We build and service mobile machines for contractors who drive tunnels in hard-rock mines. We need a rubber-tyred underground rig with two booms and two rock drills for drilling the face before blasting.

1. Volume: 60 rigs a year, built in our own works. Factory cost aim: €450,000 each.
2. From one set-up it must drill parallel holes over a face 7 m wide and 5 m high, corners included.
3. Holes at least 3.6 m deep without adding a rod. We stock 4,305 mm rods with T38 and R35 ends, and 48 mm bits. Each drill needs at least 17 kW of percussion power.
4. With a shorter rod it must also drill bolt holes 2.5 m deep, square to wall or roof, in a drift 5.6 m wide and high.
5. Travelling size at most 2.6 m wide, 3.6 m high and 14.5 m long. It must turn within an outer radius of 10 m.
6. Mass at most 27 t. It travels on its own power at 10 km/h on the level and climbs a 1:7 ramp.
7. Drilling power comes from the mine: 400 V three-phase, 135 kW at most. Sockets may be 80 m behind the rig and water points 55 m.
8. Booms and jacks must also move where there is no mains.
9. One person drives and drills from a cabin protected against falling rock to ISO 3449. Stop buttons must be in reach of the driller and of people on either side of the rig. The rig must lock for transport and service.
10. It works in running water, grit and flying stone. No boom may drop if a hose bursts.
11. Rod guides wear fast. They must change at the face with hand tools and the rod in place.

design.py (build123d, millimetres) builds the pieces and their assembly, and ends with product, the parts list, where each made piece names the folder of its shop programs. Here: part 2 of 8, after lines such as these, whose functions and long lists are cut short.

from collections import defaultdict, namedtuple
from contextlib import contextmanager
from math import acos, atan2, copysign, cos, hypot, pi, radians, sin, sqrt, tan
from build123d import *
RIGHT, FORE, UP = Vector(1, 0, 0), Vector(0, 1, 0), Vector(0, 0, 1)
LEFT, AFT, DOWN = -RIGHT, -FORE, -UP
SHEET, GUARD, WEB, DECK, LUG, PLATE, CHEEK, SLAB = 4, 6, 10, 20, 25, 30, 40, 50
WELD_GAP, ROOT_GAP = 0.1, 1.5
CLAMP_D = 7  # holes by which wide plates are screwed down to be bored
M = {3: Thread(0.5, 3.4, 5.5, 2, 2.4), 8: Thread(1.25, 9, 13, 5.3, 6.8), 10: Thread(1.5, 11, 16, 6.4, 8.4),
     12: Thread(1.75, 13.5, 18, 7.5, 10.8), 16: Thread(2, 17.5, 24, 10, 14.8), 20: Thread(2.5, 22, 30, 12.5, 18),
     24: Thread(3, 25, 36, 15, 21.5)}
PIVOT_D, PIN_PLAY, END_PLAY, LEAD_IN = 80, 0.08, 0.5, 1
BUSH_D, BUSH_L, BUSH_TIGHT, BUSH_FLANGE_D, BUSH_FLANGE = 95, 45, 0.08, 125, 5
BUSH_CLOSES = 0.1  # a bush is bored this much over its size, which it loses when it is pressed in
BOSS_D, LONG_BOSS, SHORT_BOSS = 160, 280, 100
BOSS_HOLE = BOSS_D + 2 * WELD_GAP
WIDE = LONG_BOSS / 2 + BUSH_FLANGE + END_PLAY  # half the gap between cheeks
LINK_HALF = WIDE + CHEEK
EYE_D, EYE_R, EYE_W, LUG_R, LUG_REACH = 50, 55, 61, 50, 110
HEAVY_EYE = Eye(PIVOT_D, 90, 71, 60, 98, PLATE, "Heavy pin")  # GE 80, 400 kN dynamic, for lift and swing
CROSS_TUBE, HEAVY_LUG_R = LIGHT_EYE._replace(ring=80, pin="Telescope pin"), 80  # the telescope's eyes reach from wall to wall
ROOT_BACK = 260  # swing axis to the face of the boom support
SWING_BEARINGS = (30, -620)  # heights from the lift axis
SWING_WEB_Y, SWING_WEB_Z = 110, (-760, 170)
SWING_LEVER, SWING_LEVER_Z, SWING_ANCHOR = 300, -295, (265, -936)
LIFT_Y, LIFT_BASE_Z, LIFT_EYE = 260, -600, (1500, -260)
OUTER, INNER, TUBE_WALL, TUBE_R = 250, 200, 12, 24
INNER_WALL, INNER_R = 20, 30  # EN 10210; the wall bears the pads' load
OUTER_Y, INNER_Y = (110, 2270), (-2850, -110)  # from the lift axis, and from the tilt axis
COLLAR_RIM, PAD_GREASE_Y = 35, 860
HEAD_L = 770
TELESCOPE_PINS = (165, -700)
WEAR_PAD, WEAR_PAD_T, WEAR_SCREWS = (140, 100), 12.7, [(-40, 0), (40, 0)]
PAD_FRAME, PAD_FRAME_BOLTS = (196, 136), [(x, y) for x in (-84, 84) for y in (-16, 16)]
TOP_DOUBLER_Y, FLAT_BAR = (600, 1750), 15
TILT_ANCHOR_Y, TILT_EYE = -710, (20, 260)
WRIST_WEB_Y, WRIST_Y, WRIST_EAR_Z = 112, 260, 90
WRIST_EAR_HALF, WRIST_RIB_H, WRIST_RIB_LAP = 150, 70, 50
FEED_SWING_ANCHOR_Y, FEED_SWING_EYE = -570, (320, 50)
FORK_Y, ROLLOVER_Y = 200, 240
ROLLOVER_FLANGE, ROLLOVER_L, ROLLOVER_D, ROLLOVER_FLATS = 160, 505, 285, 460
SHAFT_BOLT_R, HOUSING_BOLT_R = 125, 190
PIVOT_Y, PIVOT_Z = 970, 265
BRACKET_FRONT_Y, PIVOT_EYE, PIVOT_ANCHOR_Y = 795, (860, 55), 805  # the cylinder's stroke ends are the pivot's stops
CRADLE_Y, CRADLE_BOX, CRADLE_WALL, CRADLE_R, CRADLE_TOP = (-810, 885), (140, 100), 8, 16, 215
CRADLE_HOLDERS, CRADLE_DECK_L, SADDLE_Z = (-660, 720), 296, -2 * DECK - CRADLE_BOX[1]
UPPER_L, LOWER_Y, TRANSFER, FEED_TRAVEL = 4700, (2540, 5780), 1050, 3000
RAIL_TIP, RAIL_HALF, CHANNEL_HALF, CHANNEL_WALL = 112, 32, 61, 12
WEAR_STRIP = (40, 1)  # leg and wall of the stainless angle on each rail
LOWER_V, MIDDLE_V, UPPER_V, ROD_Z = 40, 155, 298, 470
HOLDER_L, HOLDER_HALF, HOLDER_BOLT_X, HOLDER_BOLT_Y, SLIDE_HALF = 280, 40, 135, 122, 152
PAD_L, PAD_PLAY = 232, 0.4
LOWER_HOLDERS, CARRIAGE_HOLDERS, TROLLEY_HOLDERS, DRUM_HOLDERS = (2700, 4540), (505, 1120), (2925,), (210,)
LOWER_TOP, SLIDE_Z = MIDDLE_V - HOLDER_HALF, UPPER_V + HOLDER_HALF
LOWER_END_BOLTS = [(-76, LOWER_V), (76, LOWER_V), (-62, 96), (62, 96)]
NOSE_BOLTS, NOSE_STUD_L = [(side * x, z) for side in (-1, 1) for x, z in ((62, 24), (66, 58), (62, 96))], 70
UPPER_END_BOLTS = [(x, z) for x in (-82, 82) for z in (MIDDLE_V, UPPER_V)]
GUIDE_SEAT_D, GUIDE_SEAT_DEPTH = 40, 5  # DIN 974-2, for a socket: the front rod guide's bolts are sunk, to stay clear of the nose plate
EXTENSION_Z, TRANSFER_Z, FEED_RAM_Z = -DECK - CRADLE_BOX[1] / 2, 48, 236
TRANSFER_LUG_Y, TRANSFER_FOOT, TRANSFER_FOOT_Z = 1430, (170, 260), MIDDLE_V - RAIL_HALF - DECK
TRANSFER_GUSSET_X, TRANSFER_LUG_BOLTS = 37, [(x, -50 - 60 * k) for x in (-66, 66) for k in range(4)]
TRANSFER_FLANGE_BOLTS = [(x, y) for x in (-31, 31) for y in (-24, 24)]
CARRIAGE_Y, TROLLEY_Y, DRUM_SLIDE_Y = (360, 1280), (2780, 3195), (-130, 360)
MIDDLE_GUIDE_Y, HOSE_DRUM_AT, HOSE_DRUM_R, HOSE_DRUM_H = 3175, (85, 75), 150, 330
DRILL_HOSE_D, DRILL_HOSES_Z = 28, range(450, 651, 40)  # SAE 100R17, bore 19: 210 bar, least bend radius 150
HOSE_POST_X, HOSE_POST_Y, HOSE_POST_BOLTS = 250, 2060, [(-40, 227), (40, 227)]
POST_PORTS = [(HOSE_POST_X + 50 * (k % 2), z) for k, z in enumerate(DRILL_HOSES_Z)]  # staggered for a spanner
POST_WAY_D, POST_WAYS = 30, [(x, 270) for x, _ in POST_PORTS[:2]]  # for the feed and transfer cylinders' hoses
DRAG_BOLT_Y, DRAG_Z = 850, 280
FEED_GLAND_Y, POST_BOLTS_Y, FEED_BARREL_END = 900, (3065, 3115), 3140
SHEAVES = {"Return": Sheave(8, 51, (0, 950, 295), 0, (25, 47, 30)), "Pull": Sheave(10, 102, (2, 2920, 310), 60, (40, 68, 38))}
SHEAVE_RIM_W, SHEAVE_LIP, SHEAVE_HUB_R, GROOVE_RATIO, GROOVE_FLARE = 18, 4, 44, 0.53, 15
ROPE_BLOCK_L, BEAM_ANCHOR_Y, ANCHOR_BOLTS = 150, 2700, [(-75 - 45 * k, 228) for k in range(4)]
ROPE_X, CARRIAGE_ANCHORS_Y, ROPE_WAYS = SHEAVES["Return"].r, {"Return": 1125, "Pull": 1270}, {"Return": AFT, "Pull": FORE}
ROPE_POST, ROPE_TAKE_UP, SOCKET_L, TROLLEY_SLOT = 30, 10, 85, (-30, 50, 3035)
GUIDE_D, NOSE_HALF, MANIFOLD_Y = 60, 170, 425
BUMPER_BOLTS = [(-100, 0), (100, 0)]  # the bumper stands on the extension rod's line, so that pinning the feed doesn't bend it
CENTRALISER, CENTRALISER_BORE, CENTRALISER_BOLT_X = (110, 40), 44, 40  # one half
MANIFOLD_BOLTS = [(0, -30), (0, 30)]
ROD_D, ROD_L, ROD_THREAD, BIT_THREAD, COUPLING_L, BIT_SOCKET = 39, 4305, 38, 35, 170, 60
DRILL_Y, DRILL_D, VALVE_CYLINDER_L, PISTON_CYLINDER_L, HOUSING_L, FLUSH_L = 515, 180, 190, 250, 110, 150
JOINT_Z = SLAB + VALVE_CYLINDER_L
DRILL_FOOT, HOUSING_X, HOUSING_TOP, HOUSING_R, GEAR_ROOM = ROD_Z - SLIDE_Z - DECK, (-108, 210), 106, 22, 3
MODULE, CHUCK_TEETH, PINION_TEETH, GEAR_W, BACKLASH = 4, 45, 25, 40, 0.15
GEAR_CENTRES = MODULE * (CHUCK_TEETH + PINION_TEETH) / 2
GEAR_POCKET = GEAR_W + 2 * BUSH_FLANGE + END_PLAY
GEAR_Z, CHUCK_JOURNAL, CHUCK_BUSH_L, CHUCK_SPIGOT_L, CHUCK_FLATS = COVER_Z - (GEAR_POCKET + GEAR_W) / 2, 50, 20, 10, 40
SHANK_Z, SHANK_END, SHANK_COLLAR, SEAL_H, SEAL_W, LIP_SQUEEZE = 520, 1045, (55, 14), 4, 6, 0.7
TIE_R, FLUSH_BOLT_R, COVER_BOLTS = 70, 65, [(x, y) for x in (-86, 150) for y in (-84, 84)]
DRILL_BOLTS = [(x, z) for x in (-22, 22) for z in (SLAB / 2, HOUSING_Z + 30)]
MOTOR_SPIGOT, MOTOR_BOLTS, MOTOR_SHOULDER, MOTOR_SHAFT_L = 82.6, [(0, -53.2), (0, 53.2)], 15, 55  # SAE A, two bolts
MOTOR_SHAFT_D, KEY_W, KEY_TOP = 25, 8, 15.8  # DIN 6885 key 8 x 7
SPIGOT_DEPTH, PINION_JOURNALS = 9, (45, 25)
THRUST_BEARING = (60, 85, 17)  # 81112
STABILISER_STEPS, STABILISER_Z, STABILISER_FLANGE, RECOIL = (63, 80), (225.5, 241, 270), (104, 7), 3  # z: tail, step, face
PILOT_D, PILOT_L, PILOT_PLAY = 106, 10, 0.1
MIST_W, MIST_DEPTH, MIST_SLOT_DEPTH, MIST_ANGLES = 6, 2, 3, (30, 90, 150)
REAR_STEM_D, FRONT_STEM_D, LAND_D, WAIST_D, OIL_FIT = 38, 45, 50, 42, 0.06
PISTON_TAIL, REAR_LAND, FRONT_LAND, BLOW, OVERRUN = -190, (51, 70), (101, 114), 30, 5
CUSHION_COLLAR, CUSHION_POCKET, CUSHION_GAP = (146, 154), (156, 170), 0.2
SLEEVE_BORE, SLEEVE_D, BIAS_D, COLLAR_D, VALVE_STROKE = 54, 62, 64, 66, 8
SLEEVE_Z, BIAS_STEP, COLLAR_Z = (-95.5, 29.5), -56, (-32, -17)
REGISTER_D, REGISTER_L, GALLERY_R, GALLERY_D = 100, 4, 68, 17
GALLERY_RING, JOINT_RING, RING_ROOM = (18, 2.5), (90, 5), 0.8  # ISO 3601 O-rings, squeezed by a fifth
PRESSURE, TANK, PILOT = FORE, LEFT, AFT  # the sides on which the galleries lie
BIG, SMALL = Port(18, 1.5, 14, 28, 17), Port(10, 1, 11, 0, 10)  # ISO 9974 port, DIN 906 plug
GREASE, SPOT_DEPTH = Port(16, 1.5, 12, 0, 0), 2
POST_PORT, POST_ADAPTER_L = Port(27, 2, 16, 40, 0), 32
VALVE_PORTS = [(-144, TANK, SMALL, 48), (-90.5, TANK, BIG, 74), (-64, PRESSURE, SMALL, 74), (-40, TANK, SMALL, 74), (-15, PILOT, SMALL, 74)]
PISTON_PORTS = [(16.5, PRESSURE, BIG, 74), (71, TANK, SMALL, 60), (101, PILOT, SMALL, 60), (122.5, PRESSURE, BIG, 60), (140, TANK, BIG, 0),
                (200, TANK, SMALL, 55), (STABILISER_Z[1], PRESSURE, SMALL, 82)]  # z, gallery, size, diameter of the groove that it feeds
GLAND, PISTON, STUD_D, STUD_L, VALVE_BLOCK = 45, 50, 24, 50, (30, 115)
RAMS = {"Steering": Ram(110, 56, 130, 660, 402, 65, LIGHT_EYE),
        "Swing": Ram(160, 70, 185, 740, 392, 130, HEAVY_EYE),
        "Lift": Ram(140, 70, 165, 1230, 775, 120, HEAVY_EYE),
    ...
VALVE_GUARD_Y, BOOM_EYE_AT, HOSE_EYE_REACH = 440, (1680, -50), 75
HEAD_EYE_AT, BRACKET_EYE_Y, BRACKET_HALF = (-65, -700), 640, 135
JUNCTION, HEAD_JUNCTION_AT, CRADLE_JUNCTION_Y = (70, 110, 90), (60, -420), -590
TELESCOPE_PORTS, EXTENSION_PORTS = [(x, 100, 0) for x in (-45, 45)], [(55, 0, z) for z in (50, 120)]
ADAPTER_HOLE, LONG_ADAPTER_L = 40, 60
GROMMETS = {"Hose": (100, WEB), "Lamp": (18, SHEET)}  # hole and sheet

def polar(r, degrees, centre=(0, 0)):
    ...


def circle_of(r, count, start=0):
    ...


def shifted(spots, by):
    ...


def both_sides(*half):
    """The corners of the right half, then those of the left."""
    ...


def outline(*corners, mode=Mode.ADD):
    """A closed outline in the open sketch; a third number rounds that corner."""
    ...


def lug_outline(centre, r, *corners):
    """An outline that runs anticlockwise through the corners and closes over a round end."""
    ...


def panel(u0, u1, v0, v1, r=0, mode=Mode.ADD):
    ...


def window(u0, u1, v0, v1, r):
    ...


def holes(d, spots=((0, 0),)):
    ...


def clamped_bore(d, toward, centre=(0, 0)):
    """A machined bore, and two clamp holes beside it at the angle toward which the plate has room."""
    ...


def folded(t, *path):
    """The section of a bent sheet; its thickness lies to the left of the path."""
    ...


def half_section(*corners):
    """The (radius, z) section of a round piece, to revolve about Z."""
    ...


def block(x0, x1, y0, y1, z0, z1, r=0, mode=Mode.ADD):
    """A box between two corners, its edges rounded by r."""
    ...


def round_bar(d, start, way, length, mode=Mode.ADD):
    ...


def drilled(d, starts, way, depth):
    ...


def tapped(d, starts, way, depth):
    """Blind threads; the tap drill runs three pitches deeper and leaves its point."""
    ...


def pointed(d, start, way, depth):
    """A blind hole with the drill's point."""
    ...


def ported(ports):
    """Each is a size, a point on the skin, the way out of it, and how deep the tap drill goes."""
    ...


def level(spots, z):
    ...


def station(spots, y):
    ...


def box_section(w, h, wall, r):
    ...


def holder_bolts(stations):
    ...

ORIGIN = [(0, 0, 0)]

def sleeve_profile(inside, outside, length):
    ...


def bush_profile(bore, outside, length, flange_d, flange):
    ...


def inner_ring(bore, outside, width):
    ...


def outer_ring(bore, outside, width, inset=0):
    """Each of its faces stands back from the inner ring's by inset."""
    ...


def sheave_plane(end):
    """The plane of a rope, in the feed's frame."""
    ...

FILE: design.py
def make_orbital_motor_shaft():
    with BuildPart() as part:
        round_bar(43.9, (0, 0, -70.1), DOWN, 29.8)
        round_bar(31.9, (0, 0, -71), UP, 71 + MOTOR_SHOULDER)
        round_bar(MOTOR_SHAFT_D - 0.06, (0, 0, 0), UP, MOTOR_SHAFT_L - END_PLAY)
        block(0, KEY_TOP - 0.3, 0.04 - KEY_W / 2, KEY_W / 2 - 0.04, MOTOR_SHOULDER + 4, MOTOR_SHAFT_L - 4)
        drilled(8, [(0, 0, MOTOR_SHAFT_L - END_PLAY)], DOWN, 20)
    return part.part


def make_shaft_washer():
    with BuildPart() as part:
        with BuildSketch():
            Circle(17.5)
            holes(8.4)
        extrude(amount=3)
    return part.part


# ---------------------------------------------------------------- boom

SHAFT_BOLTS = [polar(SHAFT_BOLT_R, 20 * k) for k in (0, 2, 3, 6, 7, 8, 9, 10, 11, 12, 15, 16)]  # of 18; cheeks and levers cover the rest
HOUSING_BOLTS = [polar(HOUSING_BOLT_R, side * angle) for side in (-1, 1) for angle in range(60, 121, 15)]


def make_support_lug():
    end_r, half_base = 100, 160
    with BuildPart() as part:
        with BuildSketch():
            lug_outline((0, 0), end_r, (-half_base, -ROOT_BACK), (half_base, -ROOT_BACK))
            clamped_bore(PIVOT_D, -90)
        extrude(amount=CHEEK / 2, both=True)
    return part.part


def make_swing_web():
    with BuildPart() as part:
        with BuildSketch(Plane.XZ):
            panel(-LINK_HALF - 12, LINK_HALF + 12, *SWING_WEB_Z, 20)
        extrude(amount=-PLATE)
    return part.part


def make_swing_ear():
    end_r = 125
    with BuildPart() as part:
        with BuildSketch():
            lug_outline((0, 0), end_r, (LINK_HALF, SWING_WEB_Y), (-LINK_HALF, SWING_WEB_Y))
            clamped_bore(BOSS_HOLE, 90)
        extrude(amount=SLAB / 2, both=True)
    return part.part


def make_swing_lever():
    with BuildPart() as part:
        with BuildSketch():
            lug_outline((SWING_LEVER, 0), HEAVY_LUG_R, (LINK_HALF + 12, SWING_WEB_Y), (-LINK_HALF, SWING_WEB_Y), (-LINK_HALF, SWING_WEB_Y - 40),
                        (100, -60))
            clamped_bore(HEAVY_EYE.d, 175, (SWING_LEVER, 0))
        extrude(amount=HEAVY_EYE.lug / 2, both=True)
    return part.part


def make_lift_cheek():
    """The two run down past the lower ear, and make a channel of the web against the swing cylinder's push."""
    end_r, back, toe = 125, SWING_WEB_Y + PLATE - LIFT_Y, SWING_BEARINGS[1] - 70
    with BuildPart() as part:
        with BuildSketch(Plane.YZ):
            lug_outline((0, 0), end_r, (back, 150), (back, toe), (back + 20, toe))
            clamped_bore(PIVOT_D, 180)
        extrude(amount=CHEEK / 2, both=True)
    return part.part


def pad_planes(size, y):
    """The four faces of a boom tube at a ring of wear pads."""
    return [Plane(way * (size / 2) + FORE * y, x_dir=FORE.cross(way), z_dir=way) for way in (UP, RIGHT, DOWN, LEFT)]


MOUTH_PADS_Y, TAIL_PADS_Y = OUTER_Y[1] - PAD_FRAME[1] / 2, INNER_Y[0] + WEAR_PAD[1] / 2
# Grease reaches each mouth pad's face through one of its screw holes, and the tail pads pick it up from the tube's wall
PAD_GREASE = [(GREASE, face.from_local_coords(spot), face.z_dir, TUBE_WALL + 8)
              for y, spot in ((MOUTH_PADS_Y, WEAR_SCREWS[0]), (PAD_GREASE_Y, (0, 0))) for face in pad_planes(OUTER, y)]


def make_outer_tube():
    with BuildPart() as part:
        with BuildSketch(Plane.XZ.offset(-OUTER_Y[0])):
            box_section(OUTER, OUTER, TUBE_WALL, TUBE_R)
        extrude(amount=OUTER_Y[0] - OUTER_Y[1])
        drilled(EYE_D, [(-OUTER / 2, TELESCOPE_PINS[0], 0)], RIGHT, OUTER)
        drilled(ADAPTER_HOLE, [(x, TELESCOPE_PINS[0], -OUTER / 2) for x, _, _ in TELESCOPE_PORTS], UP, TUBE_WALL)
        ported(PAD_GREASE)
        for face in pad_planes(OUTER, MOUTH_PADS_Y):
            drilled(M[10].clear, [face.from_local_coords(spot) for spot in PAD_FRAME_BOLTS], -face.z_dir, TUBE_WALL)
    return part.part


def make_root_plate():
    end_r, length = 115, 720
    with BuildPart() as part:
        with BuildSketch(Plane.YZ):
            lug_outline((0, 0), end_r, (300, -90), (length - 120, -90), (length, -30), (length, 30), (length - 120, 90), (300, 90))
            clamped_bore(BOSS_HOLE, 0)
            holes(EYE_D, [(TELESCOPE_PINS[0], 0)])
        extrude(amount=(LONG_BOSS - OUTER) / 4, both=True)
    return part.part


def make_lift_lug():
    rise, behind, ahead = -OUTER / 2 - LUG - LIFT_EYE[1], 88, 480
    with BuildPart() as part:
        with BuildSketch(Plane.YZ):
            lug_outline((0, 0), HEAVY_LUG_R, (ahead, rise - 15), (ahead, rise), (-behind, rise))
            clamped_bore(HEAVY_EYE.d, 40)
        extrude(amount=HEAVY_EYE.lug / 2, both=True)
    return part.part


def make_lift_saddle():
    """Leads the lugs' load out to the tube's side walls."""
    with BuildPart() as part:
        with BuildSketch():
            panel(-OUTER / 2, OUTER / 2, -110, 530, 20)
        extrude(amount=-LUG)
    return part.part


def make_boom_doubler():
    """Spreads the lift cylinder's push along the tube's side, and shields its eye."""
    with BuildPart() as part:
        with BuildSketch(Plane.YZ):
            outline((-520, 0, 40), (-200, -135, 60), (60, -215, 60), (620, -60, 40), (420, 85, 40), (-300, 85, 40))
        extrude(amount=WEB / 2, both=True)
    return part.part


def make_top_doubler():
    """Backs the tube's wall where the tail pad bears with the telescope out."""
    with BuildPart() as part:
        with BuildSketch():
            panel((WEB - OUTER) / 2, (OUTER - WEB) / 2, *TOP_DOUBLER_Y, 60)
            window(-20, 20, PAD_GREASE_Y - 75, PAD_GREASE_Y + 25, 15)  # the grease gun's head slides onto the nipple here
        extrude(amount=DECK)
    return part.part


def make_mouth_collar():
    """One lies ahead of the mouth pads' bolts and one behind; they keep the tube's walls flat."""
    with BuildPart() as part:
        with BuildSketch(Plane.XZ):
            box_section(OUTER + 2 * COLLAR_RIM, OUTER + 2 * COLLAR_RIM, COLLAR_RIM - WELD_GAP, TUBE_R + COLLAR_RIM)
        extrude(amount=LUG / 2, both=True)
    return part.part


def make_boom_valve_guard():
    """Roofs the hose junction on the boom's side."""
    length, out, drop = 270, 125, 180
    with BuildPart() as part:
        with BuildSketch(Plane.XZ):
            folded(GUARD, (out, -drop), (out, 0), (0, 0))
        extrude(amount=length / 2, both=True)
    return part.part


def make_hose_eye():
    reach, end_r, bore = HOSE_EYE_REACH, 62, GROMMETS["Hose"][0]
    with BuildPart() as part:
        with BuildSketch(Plane.XZ):
            lug_outline((0, reach), end_r, (-40, 0), (40, 0))
            holes(bore, [(0, reach)])
        extrude(amount=WEB / 2, both=True)
    return part.part


def make_inner_tube():
    with BuildPart() as part:
        with BuildSketch(Plane.XZ.offset(-INNER_Y[0])):
            box_section(INNER, INNER, INNER_WALL, INNER_R)
        extrude(amount=INNER_Y[0] - INNER_Y[1])
        drilled(EYE_D, [(-INNER / 2, TELESCOPE_PINS[1], 0)], RIGHT, INNER)
        for face in pad_planes(INNER, TAIL_PADS_Y):
            drilled(10, [face.from_local_coords(spot) for spot in WEAR_SCREWS], -face.z_dir, INNER_WALL)
    return part.part


def make_wear_pad():
    """Planed or shimmed to suit the two tubes; drawn without shims."""
    sink = 26.4
    with BuildPart() as part:
        with BuildSketch():
            RectangleRounded(*WEAR_PAD, 8)
        extrude(amount=WEAR_PAD_T)
        with Locations(*level(WEAR_SCREWS, WEAR_PAD_T)):
            CounterSinkHole(M[10].clear / 2, sink / 2, counter_sink_angle=90)
    return part.part


def make_pad_frame():
    """Bolted inside the boom's mouth; it shuts a wear pad in on four sides."""
    with BuildPart() as part:
        with BuildSketch():
            RectangleRounded(*PAD_FRAME, 8)
            RectangleRounded(*(size + PAD_PLAY for size in WEAR_PAD), 8, mode=Mode.SUBTRACT)
            holes(10, PAD_FRAME_BOLTS)
        extrude(amount=WEB)
    return part.part


def make_head_side():
    end_r = 108
    with BuildPart() as part:
        with BuildSketch(Plane.YZ):
            lug_outline((0, 0), end_r, (-200, INNER / 2), (-HEAD_L, INNER / 2), (-HEAD_L, -INNER / 2), (-200, -INNER / 2))
            clamped_bore(BOSS_HOLE, 180)
            holes(EYE_D, [(TELESCOPE_PINS[1], 0)])
        extrude(amount=CHEEK / 2, both=True)
    return part.part


def make_head_strap():
    length = 420
    with BuildPart() as part:
        with BuildSketch():
            panel(WEB - LONG_BOSS / 2, LONG_BOSS / 2 - WEB, 0, length, 10)
        extrude(amount=WEB / 2, both=True)
    return part.part


def make_tilt_saddle():
    """Bridges the head's sides under the tilt cylinder's lugs."""
    length = 360
    with BuildPart() as part:
        with BuildSketch():
            panel(WEB - LONG_BOSS / 2, LONG_BOSS / 2 - WEB, 0, length, 10)
        extrude(amount=LUG)
    return part.part


def make_wrist_web():
    half_height, top = 155, 320
    with BuildPart() as part:
        with BuildSketch(Plane.XZ):
            outline(*both_sides((LINK_HALF, -half_height, 10), (LINK_HALF, half_height, 10), (80, top, 20)))
        extrude(amount=-CHEEK)
    return part.part


def make_wrist_cheek():
    end_r, half_base = 110, 140
    with BuildPart() as part:
        with BuildSketch(Plane.YZ):
            lug_outline((0, 0), end_r, (WRIST_WEB_Y, -half_base), (WRIST_WEB_Y, half_base))
            clamped_bore(PIVOT_D, 0)
        extrude(amount=CHEEK / 2, both=True)
    return part.part


def make_wrist_arm():
    """The other cheek, drawn back to anchor the feed swing cylinder."""
    end, half_end, half_base = FEED_SWING_ANCHOR_Y - 75, 135, 140
    with BuildPart() as part:
        with BuildSketch(Plane.YZ):
            outline((WRIST_WEB_Y, -half_base), (WRIST_WEB_Y, half_base), (end, half_end, 15), (end, -half_end, 15))
            clamped_bore(PIVOT_D, 180)
        extrude(amount=CHEEK / 2, both=True)
    return part.part


def make_wrist_rib():
    """Two make a channel of the arm, and lead its bending round the web into the ears."""
    end, face, crest = FEED_SWING_ANCHOR_Y - 60, WRIST_WEB_Y + CHEEK + ROOT_GAP, LINK_HALF + WRIST_RIB_H
    with BuildPart() as part:
        with BuildSketch():
            outline((LINK_HALF, end), (LINK_HALF + 30, end), (crest, end + 160, 40), (crest, face, 40), (crest - 40, face + WRIST_RIB_LAP, 40),
                    (WRIST_EAR_HALF, face + WRIST_RIB_LAP), (WRIST_EAR_HALF, face), (LINK_HALF, face))
        extrude(amount=LUG / 2, both=True)
    return part.part


def make_tilt_lever():
    """Its heel runs on down the web as a rib, past the boom's boss to the lower ear."""
    reach, rib, heel = WRIST_WEB_Y - TILT_EYE[0], 26, -TILT_EYE[1] - WRIST_EAR_Z - CHEEK
    with BuildPart() as part:
        with BuildSketch(Plane.YZ):
            lug_outline((0, 0), LUG_R, (reach - rib, -235), (reach - rib, heel), (reach, heel), (reach, LUG_R))
            holes(EYE_D)
        extrude(amount=LUG / 2, both=True)
    return part.part


def make_wrist_ear():
    end_r, back = 112, WRIST_WEB_Y + CHEEK - WRIST_Y
    with BuildPart() as part:
        with BuildSketch():
            lug_outline((0, 0), end_r, *both_sides((-WRIST_EAR_HALF, back + WRIST_RIB_LAP), (-WRIST_EAR_HALF, back)))
            clamped_bore(BOSS_HOLE, -90)
        extrude(amount=CHEEK / 2, both=True)
    return part.part


def make_fork_cheek():
    end_r, half_base = 105, 135
    with BuildPart() as part:
        with BuildSketch():
            lug_outline((0, 0), end_r, (half_base, FORK_Y), (-half_base, FORK_Y))
            clamped_bore(PIVOT_D, 90)
        extrude(amount=CHEEK / 2, both=True)
    return part.part


def make_fork_flange():
    size = 396
    with BuildPart() as part:
        with BuildSketch(Plane.XZ):
            RectangleRounded(size, size, 60)
            holes(M[20].clear, SHAFT_BOLTS)
        extrude(amount=-CHEEK)
    return part.part


def make_fork_lever():
    """Deep at its root, where it passes the wrist link's boss."""
    with BuildPart() as part:
        with BuildSketch():
            lug_outline(FEED_SWING_EYE, LUG_R, (198, FORK_Y), (30, FORK_Y), (30, 120), (205, 62))
            holes(EYE_D, [FEED_SWING_EYE])
        extrude(amount=LUG / 2, both=True)
    return part.part


def make_rollover_shaft():
    with BuildPart() as part:
        revolve(half_section((0, 0), (170, 0), (170, 50), (70, 50), (70, 440), (100, 440), (100, 480), (0, 480)), Axis.Z)
        drilled(20, level(SHAFT_BOLTS, 0), UP, 38)
    return part.part


def make_rollover_housing():
    with BuildPart() as part:
        revolve(half_section((0, 50.1), (215, 50.1, 15), (215, ROLLOVER_FLANGE - 10), (ROLLOVER_D / 2, ROLLOVER_FLANGE - 10),
                             (ROLLOVER_D / 2, ROLLOVER_L, 15), (0, ROLLOVER_L)), Axis.Z)
        with BuildSketch(Plane.XY.offset(ROLLOVER_FLANGE)):
            RegularPolygon(ROLLOVER_FLATS / 2, 8, major_radius=False, rotation=22.5)
        extrude(amount=-45)
        drilled(140.1, ORIGIN, UP, 440)
        drilled(200.1, [(0, 0, 439.9)], UP, 40.2)
        drilled(20, level(HOUSING_BOLTS, ROLLOVER_FLANGE), DOWN, 38)
    return part.part


def make_bracket_ring():
    with BuildPart() as part:
        with BuildSketch(Plane.XZ):
            Circle(ROLLOVER_FLATS / 2 + 10)
            holes(ROLLOVER_D + 3)
            holes(M[20].clear, HOUSING_BOLTS)
        extrude(amount=-PLATE)
    return part.part


def make_bracket_cheek():
    end_r, half_base, back, pin_access = 105, BRACKET_HALF, ROLLOVER_Y + ROLLOVER_FLANGE + PLATE, 85
    with BuildPart() as part:
        with BuildSketch(Plane.YZ):
            lug_outline((PIVOT_Y, PIVOT_Z), end_r, (back, half_base), (back, -half_base), (BRACKET_FRONT_Y + 40, -half_base), (PIVOT_Y, -10))
            clamped_bore(PIVOT_D, 230, (PIVOT_Y, PIVOT_Z))
            holes(pin_access, [PIVOT_EYE])
        extrude(amount=CHEEK / 2, both=True)
    return part.part


def make_bracket_front():
    with BuildPart() as part:
        with BuildSketch(Plane.XZ):
            panel(-WIDE, WIDE, -120, 160)
        extrude(amount=PLATE)
    return part.part


def make_bracket_lug():
    back = BRACKET_FRONT_Y - PIVOT_EYE[0]
    with BuildPart() as part:
        with BuildSketch(Plane.YZ):
            lug_outline((0, 0), LUG_R, (back, 75), (back, -55))
            holes(EYE_D)
        extrude(amount=LUG / 2, both=True)
    return part.part


def make_cradle_box():
    with BuildPart() as part:
        with BuildSketch(Plane.XZ):
            box_section(*CRADLE_BOX, CRADLE_WALL, CRADLE_R)
        extrude(amount=CRADLE_Y[0] - CRADLE_Y[1])
        drilled(ADAPTER_HOLE, [(-CRADLE_BOX[0] / 2, y, 0) for _, _, y in EXTENSION_PORTS], RIGHT, CRADLE_BOX[0])
    return part.part


def make_cradle_cheek():
    """Runs on as a deep girder to the pivot cylinder's anchor."""
    end_r, top, behind, ahead = 110, CRADLE_TOP - DECK - CRADLE_R, 520, CRADLE_Y[1] - WEB
    with BuildPart() as part:
        with BuildSketch(Plane.YZ):
            lug_outline((0, 0), end_r, (200, 0), (ahead, 60), (ahead, top), (-behind, top), (-behind, top - 65), (-200, 20))
            holes(BOSS_HOLE)
        extrude(amount=DECK / 2, both=True)
    return part.part


def make_cradle_deck():
    with BuildPart() as part:
        with BuildSketch():
            Rectangle(2 * SLIDE_HALF, CRADLE_DECK_L)
            holes(12, holder_bolts([0]))
        extrude(amount=-DECK)
    return part.part


def make_deck_shoulder():
    """Takes the V's outward thrust off a pad holder's bolts."""
    with BuildPart() as part:
        with BuildSketch(Plane.YZ):
            outline(*both_sides((CRADLE_DECK_L / 2, -DECK), (CRADLE_DECK_L / 2, LOWER_V + DECK, 15)))
        extrude(amount=FLAT_BAR / 2, both=True)
    return part.part


def make_cradle_end():
    with BuildPart() as part:
        with BuildSketch(Plane.XZ):
            RectangleRounded(CRADLE_BOX[0] - 6, CRADLE_BOX[1] - 6, CRADLE_R)
            holes(M[STUD_D].clear)
        extrude(amount=DECK)
    return part.part


# ---------------------------------------------------------------- feed

CORE_TIP = RAIL_TIP - WEAR_STRIP[1] * sqrt(2)  # under the wear strip
RAIL_ROOT = CORE_TIP - RAIL_HALF
WALL_X = CHANNEL_HALF + CHANNEL_WALL
LOWER_SECTION = both_sides((45, LOWER_TOP - DECK), (45, LOWER_V - RAIL_HALF), (RAIL_ROOT, LOWER_V - RAIL_HALF), (CORE_TIP, LOWER_V),
                           (RAIL_ROOT, LOWER_V + RAIL_HALF), (RAIL_ROOT, LOWER_TOP - DECK), (SLIDE_HALF, LOWER_TOP - DECK), (SLIDE_HALF, LOWER_TOP))
UPPER_SECTION = both_sides((RAIL_ROOT, MIDDLE_V - RAIL_HALF), (CORE_TIP, MIDDLE_V), (WALL_X, MIDDLE_V + CORE_TIP - WALL_X),
                           (WALL_X, UPPER_V - CORE_TIP + WALL_X), (CORE_TIP, UPPER_V), (RAIL_ROOT, UPPER_V + RAIL_HALF),
                           (CHANNEL_HALF, UPPER_V + RAIL_HALF), (CHANNEL_HALF, FEED_RAM_Z - RAMS["Feed"].outside / 2 - 3))
UPPER_VOID = both_sides((42, MIDDLE_V - 22), (52, MIDDLE_V - 12), (52, MIDDLE_V + 18), (42, MIDDLE_V + 28))
PAD_HALF = [(PAD_PLAY - 22, 22), (-15.6, 28), (6.4, 6), (21, 12)]  # from the rail's tip
PAD_SECTION = [(PAD_PLAY, 0), *PAD_HALF, *((u, -v) for u, v in reversed(PAD_HALF))]
HOLDER_EDGE = [(21.1, 12.15), (6.4, 6.15), (-15.5, 28.05), (-10, HOLDER_HALF), (SLIDE_HALF - RAIL_TIP - 3, HOLDER_HALF),
               (SLIDE_HALF - RAIL_TIP, HOLDER_HALF - 3)]
HOLDER_SECTION = [*HOLDER_EDGE, *((u, -v) for u, v in reversed(HOLDER_EDGE))]
GUIDE_BORE = ROD_D + 3
GUIDE_BUSH_PROFILE = bush_profile(GUIDE_BORE, GUIDE_D + BUSH_TIGHT, DECK, GUIDE_D + 16, BUSH_FLANGE)


def rope_run(end, side, y):
    """A point on a rope's run to the beam (-1) or to the carriage (1)."""
    x, _, z = sheave_plane(end).from_local_coords((side * SHEAVES[end].r, 0))
    return Vector(x, y, z)


BEAM_ROPE_ENDS = {end: Vector(-ROPE_X, BEAM_ANCHOR_Y, rope_run(end, -1, 0).Z) + way * (ROPE_BLOCK_L / 2) for end, way in ROPE_WAYS.items()}
CARRIAGE_ROPE_ENDS = {end: rope_run(end, 1, y) + LEFT * 2 for end, y in CARRIAGE_ANCHORS_Y.items()}


def make_pad_holder():
    """The two bolts stand in the ends of the dovetail and keep the pad in it."""
    with BuildPart() as part:
        with BuildSketch(Plane.XZ):
            outline(*HOLDER_SECTION)
        extrude(amount=HOLDER_L / 2, both=True)
        drilled(M[12].clear, [(HOLDER_BOLT_X - RAIL_TIP, side * HOLDER_BOLT_Y, HOLDER_HALF) for side in (-1, 1)], DOWN, 2 * HOLDER_HALF)
    return part.part


def make_slide_pad():
    with BuildPart() as part:
        with BuildSketch(Plane.XZ):
            outline(*PAD_SECTION)
        extrude(amount=PAD_L / 2, both=True)
    return part.part


def make_lower_beam():
    length = LOWER_Y[1] - LOWER_Y[0]
    with BuildPart() as part:
        with BuildSketch(Plane.XZ):
            outline(*LOWER_SECTION)
        extrude(amount=-length)
        drilled(12, level(holder_bolts([y - LOWER_Y[0] for y in LOWER_HOLDERS]), LOWER_TOP), DOWN, DECK)
        tapped(16, station(LOWER_END_BOLTS, 0), FORE, 34)
        tapped(16, station(NOSE_BOLTS, length), AFT, 54)
    return part.part


def make_upper_beam():
    with BuildPart() as part:
        with BuildSketch(Plane.XZ):
            outline(*UPPER_SECTION)
            outline(*UPPER_VOID, mode=Mode.SUBTRACT)
        extrude(amount=-UPPER_L)
        tapped(16, station(UPPER_END_BOLTS, 0), FORE, 34)
        tapped(16, station(UPPER_END_BOLTS, UPPER_L), AFT, 34)
        tapped(12, level(shifted(TRANSFER_LUG_BOLTS, (0, TRANSFER_LUG_Y)), MIDDLE_V - RAIL_HALF), UP, 29)
        drilled(M[12].clear, [(-WALL_X, BEAM_ANCHOR_Y + y, z) for y, z in ANCHOR_BOLTS], RIGHT, CHANNEL_WALL)
        drilled(10, [(-WALL_X, HOSE_POST_Y + y, z) for y, z in HOSE_POST_BOLTS], RIGHT, 2 * WALL_X)
    return part.part


def wear_strip(length):
    leg, wall = WEAR_STRIP
    with BuildPart() as part:
        with BuildSketch(Plane.YZ):
            outline((0, 0), (leg, 0), (leg, wall), (wall, wall), (wall, leg), (0, leg))
        extrude(amount=length / 2 - 1, both=True)
    return part.part


def make_lower_wear_strip():
    return wear_strip(LOWER_Y[1] - LOWER_Y[0])


def make_upper_wear_strip():
    return wear_strip(UPPER_L)


def make_lower_end_plate():
    with BuildPart() as part:
        with BuildSketch(Plane.XZ):
            panel(-RAIL_TIP + 8, RAIL_TIP - 8, 4, LOWER_TOP + 4, 10)
            holes(RAMS["Transfer"].rod + 6, [(0, TRANSFER_Z)])
            holes(M[12].clear, shifted(TRANSFER_FLANGE_BOLTS, (0, TRANSFER_Z)))
            holes(M[16].clear, LOWER_END_BOLTS)
        extrude(amount=DECK)
    return part.part


def make_transfer_lug():
    with BuildPart() as part:
        with BuildSketch(Plane.XZ):
            outline(*both_sides((TRANSFER_GUSSET_X + 15, TRANSFER_Z - 38, 10), (TRANSFER_FOOT[0] / 2 - WEB, TRANSFER_FOOT_Z)))
            holes(M[STUD_D].clear, [(0, TRANSFER_Z)])
        extrude(amount=DECK)
    return part.part

def make_transfer_foot():
    width, length = TRANSFER_FOOT
    with BuildPart() as part:
        with BuildSketch():
            panel(-width / 2, width / 2, -length, WEB, 10)
            holes(M[12].clear, TRANSFER_LUG_BOLTS)
        extrude(amount=DECK)
    return part.part


def make_transfer_gusset():
    toe = -170
    with BuildPart() as part:
        with BuildSketch(Plane.YZ):
            outline((-DECK, TRANSFER_Z - 28), (-DECK, TRANSFER_FOOT_Z), (toe, TRANSFER_FOOT_Z), (toe, TRANSFER_FOOT_Z - WEB),
                    (-DECK - WEB, TRANSFER_Z - 28))
        extrude(amount=WEB / 2, both=True)
    return part.part


def centraliser_bolts(y, z):
    return [(side * CENTRALISER_BOLT_X, y + DECK / 2, z) for side in (-1, 1)]


def centraliser_seat(rod_z):
    """A fork in the top of a guide plate, and the two threads in its floor."""
    half, floor = CENTRALISER[0] / 2 + 1, rod_z - CENTRALISER[1]
    with BuildSketch(Plane.XZ) as fork:
        panel(-half, half, floor, floor + 200, 3)
    extrude(fork.sketch, amount=-CHEEK, mode=Mode.SUBTRACT)
    tapped(10, centraliser_bolts(0, floor), DOWN, 24)


def make_centraliser_half():
    """A wearing part; with two bolts out both halves come away, and the rod lifts out with its bit and coupling on."""
    width, height = CENTRALISER
    with BuildPart() as part:
        with BuildSketch(Plane.XZ):
            outline(*both_sides((width / 2, 0), (width / 2, height, 5)))
            holes(CENTRALISER_BORE)
        extrude(amount=-DECK)
        drilled(M[10].clear, centraliser_bolts(0, 0), UP, height)
    return part.part


def make_nose_plate():
    with BuildPart() as part:
        with BuildSketch(Plane.XZ):
            outline(*both_sides((125, EXTENSION_Z - 80, 20), (NOSE_HALF + WEB, EXTENSION_Z - 55, 10), (NOSE_HALF + WEB, 90, 20), (115, 190, 40),
                                (105, ROD_Z + 90, 40)))
            holes(M[STUD_D].clear, [(0, EXTENSION_Z)])
            holes(M[16].clear, NOSE_BOLTS)
            holes(12, shifted(BUMPER_BOLTS, (0, EXTENSION_Z)))
        extrude(amount=-CHEEK)
        centraliser_seat(ROD_Z)
    return part.part


def make_nose_skid():
    length, bottom, top = 560, EXTENSION_Z - 45, 70
    with BuildPart() as part:
        with BuildSketch(Plane.YZ):
            outline((0, bottom), (0, top), (-length, top - 40, 25), (-length + 60, bottom, 25))
        extrude(amount=WEB / 2, both=True)
    return part.part


def make_nose_bumper():
    """Its hollow covers the extension rod's nut."""
    with BuildPart() as part:
        feet(BUMPER_BOLTS, 12, WEB)
        revolve(half_section((0, 0), (75, 0), (68, 110, 15), (0, 110)), Axis.Z)
        drilled(50, ORIGIN, UP, 60)
    return part.part


def make_guide_bush():
    with BuildPart() as part:
        revolve(half_section(*GUIDE_BUSH_PROFILE), Axis.Z)
    return part.part


GUIDE_SEATS = GUIDE_SEAT_D, station(UPPER_END_BOLTS, DECK), AFT, GUIDE_SEAT_DEPTH


def make_front_rod_guide():
    with BuildPart() as part:
        with BuildSketch(Plane.XZ):
            outline(*both_sides((RAIL_TIP + 10, MIDDLE_V - RAIL_HALF, 10), (RAIL_TIP + 10, SLIDE_Z, 20), (80, SLIDE_Z + 50, 20),
                                (78, ROD_Z + 70, 15)))
            holes(M[16].clear, UPPER_END_BOLTS)
            holes(CLAMP_D, [(0, MIDDLE_V), (0, UPPER_V)])
        extrude(amount=-DECK)
        drilled(*GUIDE_SEATS)
        centraliser_seat(ROD_Z)
    return part.part


def make_middle_rod_guide():
    with BuildPart() as part:
        with BuildSketch(Plane.XZ):
            outline(*both_sides((110, -DRILL_FOOT), (76, 60, 15)))
        extrude(amount=-DECK)
        centraliser_seat(0)
    return part.part


def make_feed_end_plate():
    half, top = 135, SLIDE_Z - 5
    with BuildPart() as part:
        with BuildSketch(Plane.XZ):
            panel(-half, half, MIDDLE_V - RAIL_HALF - 5, top, 20)
            holes(M[16].clear, UPPER_END_BOLTS)
            holes(M[STUD_D].clear, [(0, FEED_RAM_Z)])
        extrude(amount=DECK)
    return part.part


def make_drum_slide():
    """Follows the drill at half its speed; turned over for the other boom."""
    half, (back, front), (x, y), reach = SLIDE_HALF + 3, DRUM_SLIDE_Y, HOSE_DRUM_AT, HOSE_GUARD_HALF + WEB
    with BuildPart() as part:
        with BuildSketch():
            outline((-half, back, 16), (x + reach, back, 16), (x + reach, y + 50, 30), (half, front, 16), (-half, front, 8))
            holes(12, holder_bolts(DRUM_HOLDERS))
            holes(20, [HOSE_DRUM_AT])
        extrude(amount=DECK / 2, both=True)
    return part.part


HOSE_GUARD_HALF = HOSE_DRUM_R + DRILL_HOSE_D + WEB


def make_hose_guard():
    half, wing = HOSE_GUARD_HALF, 30
    with BuildPart() as part:
        with BuildSketch():
            folded(GUARD, (half, wing), (half, -half), (-half, -half), (-half, wing))
        extrude(amount=HOSE_DRUM_H + 25)
    return part.part


def make_drag_bar():
    back, neck, end = HOSE_DRUM_AT[1], DRUM_SLIDE_Y[1] - 60, DRAG_BOLT_Y + 25
    with BuildPart() as part:
        with BuildSketch(Plane.YZ):
            outline((back, DRAG_Z), (end, DRAG_Z), (end, DRAG_Z + LUG), (neck + 50, DRAG_Z + LUG, 30), (neck, SLIDE_Z), (back, SLIDE_Z))
        extrude(amount=LUG / 2, both=True)
        drilled(M[12].clear, [(0, DRAG_BOLT_Y, DRAG_Z)], UP, LUG)
    return part.part


POST_SEATS = [(POST_PORT.face, station(POST_PORTS, -way.Y * CHEEK / 2), way, SPOT_DEPTH) for way in (FORE, AFT)]


def make_hose_post():
    """The bulkhead at which the drill's hoses meet the boom's bundle; its arm passes between the pad holders."""
    foot, z, arm = WALL_X + WEB, HOSE_POST_BOLTS[0][1], 19
    near, far, top = HOSE_POST_X - 35, POST_PORTS[1][0] + 35, DRILL_HOSES_Z[-1] + 60
    with BuildPart() as part:
        with BuildSketch(Plane.XZ):
            outline((foot, z - arm), (far, z - arm, 60), (far, top, 45), (near, top, 45), (near, z + arm, 20), (foot, z + arm))
            holes(POST_PORT.thread, POST_PORTS)
            holes(POST_WAY_D, POST_WAYS)
            holes(CLAMP_D, [(far - 35, POST_PORTS[0][1] - 60), (near + 35, top - 30)])
        extrude(amount=CHEEK / 2, both=True)
        for seat in POST_SEATS:
            drilled(*seat)
    return part.part


def make_hose_post_foot():
    z = HOSE_POST_BOLTS[0][1]
    with BuildPart() as part:
        with BuildSketch(Plane.YZ):
            panel(-60, 60, z - 22, z + 22, 6)
            holes(M[10].clear, HOSE_POST_BOLTS)
        extrude(amount=WEB)
    return part.part


def make_carriage_plate():
    with BuildPart() as part:
        with BuildSketch():
            panel(-SLIDE_HALF - 3, SLIDE_HALF + 3, *CARRIAGE_Y, 8)
            window(-70, 70, 620, 940, 40)
            holes(12, holder_bolts(CARRIAGE_HOLDERS))
            holes(M[12].clear, shifted(MANIFOLD_BOLTS, (0, MANIFOLD_Y)))
            holes(M[16].clear, shifted(DRILL_BOLTS, (0, DRILL_Y)))
        extrude(amount=DECK)
    return part.part


def make_carriage_rope_anchor():
    """Hangs under the carriage, for the return rope."""
    top, toe = SLIDE_Z - CARRIAGE_ROPE_ENDS["Return"].Z, 120
    with BuildPart() as part:
        with BuildSketch(Plane.YZ):
            outline((0, -16), (ROPE_POST, -16), (ROPE_POST, 15, 5), (toe, 24), (toe, top), (0, top))
        extrude(amount=DECK / 2, both=True)
        drilled(M[12].clear, ORIGIN, FORE, ROPE_POST)
    return part.part


def make_pull_rope_anchor():
    """Stands on the carriage, under the flushing head."""
    half, foot = 45, SLIDE_Z + DECK - CARRIAGE_ROPE_ENDS["Pull"].Z
    with BuildPart() as part:
        with BuildSketch(Plane.XZ):
            outline(*both_sides((half, foot), (half - 20, 18, 10)))
            holes(M[12].clear)
        extrude(amount=ROPE_POST)
    return part.part


def make_beam_rope_anchor():
    """Its two screws draw the rope sockets; shims are taken out to tighten a rope."""
    half, notch, heel = ROPE_BLOCK_L / 2, ROPE_BLOCK_L / 2 - ROPE_POST, ANCHOR_BOLTS[-1][0] - 25
    high, low = (at.Z for at in BEAM_ROPE_ENDS.values())
    floor = FEED_RAM_Z - RAMS["Feed"].outside / 2 - 1
    with BuildPart() as part:
        with BuildSketch(Plane.YZ):
            outline((heel, floor), (half, floor), (half, high - 15, 10), (-notch, high - 15, 5), (-notch, high + 16), (-half, high + 16),
                    (-half, high - 15), (heel, high - 42))
            window(-notch, notch, low - 14, low + 16, 4)
            holes(12, ANCHOR_BOLTS)
        extrude(amount=DECK / 2, both=True)
        drilled(M[12].clear, [(0, -half, high)], FORE, ROPE_POST)
        drilled(M[12].clear, [(0, half, low)], AFT, ROPE_POST)
    return part.part


def rope_socket(end):
    with BuildPart() as part:
        round_bar(18, (0, 0, 0), UP, 40)
        round_bar(1.8 * SHEAVES[end].rope, (0, 0, 0), UP, SOCKET_L)
        drilled(12, ORIGIN, UP, 34)
    return part.part


def make_return_rope_socket():
    return rope_socket("Return")


def make_pull_rope_socket():
    return rope_socket("Pull")


def make_rope_shims():
    with BuildPart() as part:
        round_bar(19, (0, 0, 0), UP, ROPE_TAKE_UP)
        drilled(13, ORIGIN, UP, ROPE_TAKE_UP)
    return part.part


def sheave_profile(end):
    """The hub is as wide as its bearing's outer ring; the large sheave has a narrow rim."""
    sheave = SHEAVES[end]
    seat, half, rim = sheave.bearing[1] / 2 - 0.015, (sheave.bearing[2] - 1) / 2, sheave.r + SHEAVE_LIP
    face = [(rim, half)] if end == "Return" else [(SHEAVE_HUB_R, half), (SHEAVE_HUB_R, SHEAVE_RIM_W / 2), (rim, SHEAVE_RIM_W / 2)]
    face = [(seat, half - LEAD_IN), (seat + LEAD_IN, half), *face]
    return [*((r, -z) for r, z in face), *reversed(face)]


def rope_groove(end):
    """The radius and height of its centre, its own radius, and the flare of its flanks."""
    rope, r = SHEAVES[end][:2]
    return r + (GROOVE_RATIO - 0.5) * rope, 0, GROOVE_RATIO * rope, GROOVE_FLARE


def rope_sheave(end):
    centre, _, r, flare = rope_groove(end)
    apex = (centre - r / sin(radians(flare)), 0)
    with BuildPart() as part:
        revolve(half_section(*sheave_profile(end)), Axis.Z)
        revolve(half_section(polar(30, -flare, apex), polar(30, flare, apex), (*apex, r)), Axis.Z, mode=Mode.SUBTRACT)
    return part.part


def make_return_sheave():
    return rope_sheave("Return")


def make_pull_sheave():
    return rope_sheave("Pull")


def make_return_inner_ring():
    return inner_ring(*SHEAVES["Return"].bearing)


def make_return_outer_ring():
    return outer_ring(*SHEAVES["Return"].bearing, END_PLAY)


def make_pull_inner_ring():
    return inner_ring(*SHEAVES["Pull"].bearing)


def make_pull_outer_ring():
    return outer_ring(*SHEAVES["Pull"].bearing, END_PLAY)


def make_trolley_plate():
    """Rides on the feed barrel at half the drill's speed; the pull sheave stands in its slot."""
    left, right, end = TROLLEY_SLOT
    with BuildPart() as part:
        with BuildSketch():
            panel(-SLIDE_HALF - 3, SLIDE_HALF + 3, *TROLLEY_Y, 8)
            window(left, right, TROLLEY_Y[0] - DECK, end, 10)
            holes(12, holder_bolts(TROLLEY_HOLDERS))
            holes(M[16].clear, [(0, post) for post in POST_BOLTS_Y])
        extrude(amount=DECK)
    return part.part


def make_hose_drum_axle():
    with BuildPart() as part:
        revolve(half_section((0, 0), (35, 0), (35, 10), (20, 10), (20, HOSE_DRUM_H + 10), (35, HOSE_DRUM_H + 10), (35, HOSE_DRUM_H + 18),
                             (0, HOSE_DRUM_H + 18)), Axis.Z)
        round_bar(20, (0, 0, 0), DOWN, DECK)
    return part.part


def make_hose_drum():
    low, high, rim, half = 10.1, HOSE_DRUM_H + 9.9, HOSE_DRUM_R + 25, DRILL_HOSE_D / 2 + 2
    grooves = [corner for z in DRILL_HOSES_Z for corner in ((rim, z - half), (HOSE_DRUM_R, z - half), (HOSE_DRUM_R, z + half), (rim, z + half))]
    with BuildPart() as part:
        revolve(half_section((20.05, low), (60, low), (60, 60), (rim, 70), *shifted(grooves, (0, -SLIDE_Z - DECK)), (rim, high - 25), (60, high),
                             (20.05, high)), Axis.Z)
    return part.part


def make_hose_manifold():
    with BuildPart() as part:
        block(-25, 125, -50, 50, 0, 40)
        block(55, 125, -50, 50, 10, HOSE_DRUM_H - 15)
        drilled(12, level(MANIFOLD_BOLTS, 0), UP, 26)
    return part.part


def make_hose_junction():
    w, length, height = JUNCTION
    with BuildPart() as part:
        block(-w / 2, w / 2, -length / 2, length / 2, 0, height)
    return part.part


# ---------------------------------------------------------------- rock drill

TIE_RODS, FLUSH_BOLTS = circle_of(TIE_R, 4, 45), circle_of(FLUSH_BOLT_R, 4, 45)
POCKET_D, BREATHER_D, DRILL_R, SLEEVE_BACK = 40, 6, DRILL_D / 2, SLEEVE_Z[0] - VALVE_STROKE


def steps(*lengths):
    """The (radius, z) corners of a row of (diameter, from, to)."""
    return [(d / 2, z) for d, *ends in lengths for z in ends]


def seal_groove(stem, z):
    return stem + 2 * SEAL_H, z - END_PLAY, z + SEAL_W + END_PLAY


def cross_holes(ports):
    return [(port, side * DRILL_R + UP * z, side, DRILL_R - (groove / 2 - 3 if groove else GALLERY_R + 2)) for z, side, port, groove in ports]


def oil_grooves(ports):
    return [(groove, z - port.groove / 2, z + port.groove / 2) for z, _, port, groove in ports if groove]


def galleries(ports, way, length):
    """From the joint; that to the tank and the tie bolts' holes run right through, the others just past their last cross hole."""
    reach = [length if side is TANK else max(abs(z) for z, gallery, *_ in ports if gallery is side) + 9 for side in (PRESSURE, TANK, PILOT)]
    ties = [(M[16].clear, [spot], way, length) for spot in level(TIE_RODS, 0)]
    return ties + [(GALLERY_D, [side * GALLERY_R], way, depth) for side, depth in zip((PRESSURE, TANK, PILOT), reach)]


def ring_seats(sides, z, way):
    return GALLERY_RING[0] + 2 * GALLERY_RING[1], [side * GALLERY_R + UP * z for side in sides], way, RING_ROOM * GALLERY_RING[1]


def drill_cylinder(profile, grooves, ports, bores, seats):
    with BuildPart() as part:
        revolve(half_section(*profile), Axis.Z)
        for d, z0, z1 in grooves:
            drilled(d, [(0, 0, z0)], UP, z1 - z0)
        for d, (start,), way, depth in bores:
            pointed(d, start, way, depth)
        for seat in seats:
            drilled(*seat)
        ported(cross_holes(ports))
    return part.part


def lip_seal(stem, height=SEAL_H, width=SEAL_W, squeeze=LIP_SQUEEZE):
    with BuildPart() as part:
        r = stem / 2
        revolve(half_section((r + 0.3, 0), (r + height, 0), (r + height, width), (r + 0.3, width), (r - squeeze, width / 2)), Axis.Z)
    return part.part


def o_ring(inside, cord):
    with BuildPart() as part:
        Torus((inside + cord) / 2, cord / 2)
    return part.part


def mist_ways(across, z0, z1, angles=MIST_ANGLES):
    """Slots through the axis, each of which leaves two grooves."""
    with BuildSketch(Plane.XY.offset(z0)) as slots:
        for angle in angles:
            Rectangle(across, MIST_W, rotation=angle)
    extrude(slots.sketch, amount=z1 - z0, mode=Mode.SUBTRACT)


REAR_SEAL_Z, FRONT_SEAL_Z, FLUSH_SEALS_Z, RECESS = -166, 212, (40, 132), REGISTER_L + RING_ROOM * JOINT_RING[1]
STABILISER_SEALS, PILOT_END = list(zip(STABILISER_STEPS, (226, 250))), PISTON_CYLINDER_L + PILOT_L
PILOT_SEAT = STABILISER_Z[2] - PISTON_CYLINDER_L
VALVE_CYLINDER_PROFILE = [(DRILL_R - 2, -VALVE_CYLINDER_L), *steps((DRILL_D, 2 - VALVE_CYLINDER_L, -2)), (DRILL_R - 2, 0),
                          *steps((REGISTER_D, 0, -RECESS), (COLLAR_D, -RECESS, -42), (BIAS_D, -42, -66), (SLEEVE_D, -66, SLEEVE_BACK),
                                 (REAR_STEM_D, SLEEVE_BACK, -VALVE_CYLINDER_L))]
PISTON_CYLINDER_PROFILE = [*steps((REGISTER_D - 0.02, -REGISTER_L, 0)), (DRILL_R - 2, 0), *steps((DRILL_D, 2, PISTON_CYLINDER_L - 2)),
                           (DRILL_R - 2, PISTON_CYLINDER_L), *steps((PILOT_D - PILOT_PLAY, PISTON_CYLINDER_L, PILOT_END - LEAD_IN)),
                           (PILOT_D / 2 - LEAD_IN, PILOT_END),
                           *steps((STABILISER_STEPS[1], PILOT_END, 236), (STABILISER_STEPS[0], 236, 222), (FRONT_STEM_D, 222, 150),
                                  (FRONT_STEM_D - 2, 150, 117), (LAND_D, 117, SLEEVE_Z[1]), (SLEEVE_D, SLEEVE_Z[1], -REGISTER_L))]
VALVE_GROOVES = [*oil_grooves(VALVE_PORTS), seal_groove(REAR_STEM_D, REAR_SEAL_Z)]
PISTON_GROOVES = [*oil_grooves(PISTON_PORTS), (60, 130, CUSHION_POCKET[0]), (LAND_D + CUSHION_GAP, *CUSHION_POCKET),
                  *(seal_groove(*seal) for seal in [(FRONT_STEM_D, FRONT_SEAL_Z), *STABILISER_SEALS])]
VALVE_GALLERIES, PISTON_GALLERIES = galleries(VALVE_PORTS, DOWN, VALVE_CYLINDER_L), galleries(PISTON_PORTS, UP, PISTON_CYLINDER_L)
VALVE_SEATS = [ring_seats((PRESSURE, TANK, PILOT), 0, DOWN), ring_seats([TANK], -VALVE_CYLINDER_L, UP)]
PISTON_SEATS = [ring_seats((PRESSURE, TANK), PISTON_CYLINDER_L, DOWN)]
VALVE_FITS, PISTON_FITS = [REAR_STEM_D, SLEEVE_D, BIAS_D, COLLAR_D], [FRONT_STEM_D, LAND_D, SLEEVE_D, *STABILISER_STEPS]
STEMS, SLEEVE_STEPS = ([d - OIL_FIT for d in row] for row in ((REAR_STEM_D, LAND_D, FRONT_STEM_D), (SLEEVE_D, BIAS_D, COLLAR_D)))
PISTON_FACE, STRIKER_L = SHANK_Z - JOINT_Z, 20
PISTON_PROFILE = [(0, PISTON_TAIL), (STEMS[0] / 2 - 1.5, PISTON_TAIL),
                  *steps((STEMS[0], PISTON_TAIL + 4, REAR_LAND[0]), (STEMS[1], *REAR_LAND), (WAIST_D, REAR_LAND[1], FRONT_LAND[0]),
                         (STEMS[1], *FRONT_LAND), (STEMS[2], FRONT_LAND[1], CUSHION_COLLAR[0]), (STEMS[1], *CUSHION_COLLAR),
                         (STEMS[2], CUSHION_COLLAR[1], PISTON_FACE - STRIKER_L - 4),
                         (ROD_THREAD, PISTON_FACE - STRIKER_L, PISTON_FACE - 3)),
                  (ROD_THREAD / 2 - 1, PISTON_FACE), (0, PISTON_FACE)]
VALVE_PROFILE = [*steps((SLEEVE_STEPS[0], SLEEVE_Z[0], BIAS_STEP), (SLEEVE_STEPS[1], BIAS_STEP, COLLAR_Z[0]), (SLEEVE_STEPS[2], *COLLAR_Z),
                        (SLEEVE_STEPS[0], COLLAR_Z[1], SLEEVE_Z[1])),
                 (SLEEVE_D / 2 - 1, SLEEVE_Z[1]), *steps((SLEEVE_BORE, SLEEVE_Z[1] - 3, SLEEVE_Z[0] + 3)), (SLEEVE_D / 2 - 1, SLEEVE_Z[0])]
JOURNAL_R, CHUCK_TIP, PINION_TIP = (PIVOT_D - PIN_PLAY) / 2, MODULE * (CHUCK_TEETH / 2 + 1), MODULE * (PINION_TEETH / 2 + 1)
CHUCK_SHOULDER = JOINT_Z + STABILISER_Z[2] + THRUST_BEARING[2] - GEAR_Z
CHUCK_ENDS, PINION_ENDS = (CHUCK_SHOULDER - CHUCK_SPIGOT_L, GEAR_W + CHUCK_JOURNAL), (-PINION_JOURNALS[0], GEAR_W + PINION_JOURNALS[1])
CHUCK_BUSH_PROFILE = sleeve_profile(PIVOT_D + BUSH_CLOSES, BUSH_D + BUSH_TIGHT, CHUCK_BUSH_L)
THRUST_SPIGOT, THRUST_WASHER = THRUST_BEARING[0] - 0.04, 4.75
STABILISER_FITS = [*(d - OIL_FIT for d in STABILISER_STEPS), THRUST_SPIGOT]
STABILISER_BACK, STABILISER_END = STABILISER_Z[2] - STABILISER_FLANGE[1], STABILISER_Z[2] + 4
STABILISER_PROFILE = [(STABILISER_FITS[0] / 2 - LEAD_IN, STABILISER_Z[0]), *steps((STABILISER_FITS[0], STABILISER_Z[0] + 2, STABILISER_Z[1])),
                      (STABILISER_FITS[1] / 2 - LEAD_IN, STABILISER_Z[1]),
                      *steps((STABILISER_FITS[1], STABILISER_Z[1] + 2, STABILISER_BACK), (STABILISER_FLANGE[0], STABILISER_BACK, STABILISER_Z[2]),
                             (THRUST_SPIGOT, STABILISER_Z[2], STABILISER_END), (LAND_D, STABILISER_END, STABILISER_Z[0]))]
PINION_JOURNAL = GUIDE_BORE - PIN_PLAY
CHUCK_PROFILE = [*steps((THRUST_SPIGOT, CHUCK_ENDS[0], CHUCK_SHOULDER)), (JOURNAL_R - 1, CHUCK_SHOULDER),
                 *steps((2 * JOURNAL_R, CHUCK_SHOULDER + 2, 0), (2 * CHUCK_TIP, 0, GEAR_W), (2 * JOURNAL_R, GEAR_W, CHUCK_ENDS[1] - 2)),
                 (JOURNAL_R - 1, CHUCK_ENDS[1]), *steps((CHUCK_FLATS - 0.5, *CHUCK_ENDS[::-1]))]
PINION_PROFILE = [(PINION_JOURNAL / 2 - 1, PINION_ENDS[0]), *steps((PINION_JOURNAL, PINION_ENDS[0] + 2, 0), (2 * PINION_TIP, 0, GEAR_W),
        (PINION_JOURNAL, GEAR_W, PINION_ENDS[1] - 2)),
                  (PINION_JOURNAL / 2 - 1, PINION_ENDS[1]), *steps((MOTOR_SHAFT_D, *PINION_ENDS[::-1]))]
COLLAR_ROOM, WATER_GROOVE, SHANK_PORT = 30, (60, 96), 68
FLUSH_PROFILE = [*steps((BUSH_D - PILOT_PLAY, -REGISTER_L, 0), (160, 0, DECK), (100, DECK, FLUSH_L - 30)), (40, FLUSH_L),
                 *steps((ROD_THREAD + 1, FLUSH_L, COLLAR_ROOM), (SHANK_COLLAR[0] + 2, COLLAR_ROOM, -REGISTER_L))]
FLUSH_GROOVES = [(ROD_THREAD + 2 * SEAL_H, *WATER_GROOVE), *(seal_groove(ROD_THREAD, z) for z in FLUSH_SEALS_Z)]
WATER_INLET, MIST_INLET = [(BIG, Vector(0, 50, FLUSH_L / 2), FORE, 30)], [(BIG._replace(face=0),
        Vector(GEAR_CENTRES - 30, HOUSING_TOP, HOUSING_L - GEAR_POCKET / 2), FORE, 70)]
MIST_OUTLET = 7, [(0, -80, DECK / 2)], FORE, 53


def make_drill_rear_cover():
    with BuildPart() as part:
        with BuildSketch():
            outline(*both_sides((DRILL_D / 2 + 5, -DRILL_FOOT), (DRILL_D / 2 + 5, DRILL_D / 2 + 5, 60)))
            holes(M[16].clear, TIE_RODS)
        extrude(amount=SLAB)
        drilled(POCKET_D, [(0, 0, SLAB)], DOWN, SLAB - JOINT_Z - PISTON_TAIL + BLOW + OVERRUN)
        drilled(BREATHER_D, [(0, -12, 0)], UP, 20)
        tapped(16, [(x, -DRILL_FOOT, z) for x, z in DRILL_BOLTS if z < SLAB], FORE, 26)
    return part.part


def make_valve_cylinder():
    return drill_cylinder(VALVE_CYLINDER_PROFILE, VALVE_GROOVES, VALVE_PORTS, VALVE_GALLERIES, VALVE_SEATS)


def make_piston_cylinder():
    return drill_cylinder(PISTON_CYLINDER_PROFILE, PISTON_GROOVES, PISTON_PORTS, PISTON_GALLERIES, PISTON_SEATS)


def make_sleeve_valve():
    with BuildPart() as part:
        revolve(half_section(*VALVE_PROFILE), Axis.Z)
    return part.part


def make_drill_piston():
    with BuildPart() as part:
        revolve(half_section(*PISTON_PROFILE), Axis.Z)
    return part.part


def make_stabiliser():
    with BuildPart() as part:
        revolve(half_section(*STABILISER_PROFILE), Axis.Z)
    return part.part


def make_thrust_washer():
    with BuildPart() as part:
        round_bar(THRUST_BEARING[1], (0, 0, 0), UP, THRUST_WASHER)
        drilled(THRUST_BEARING[0], ORIGIN, UP, THRUST_WASHER)
    return part.part
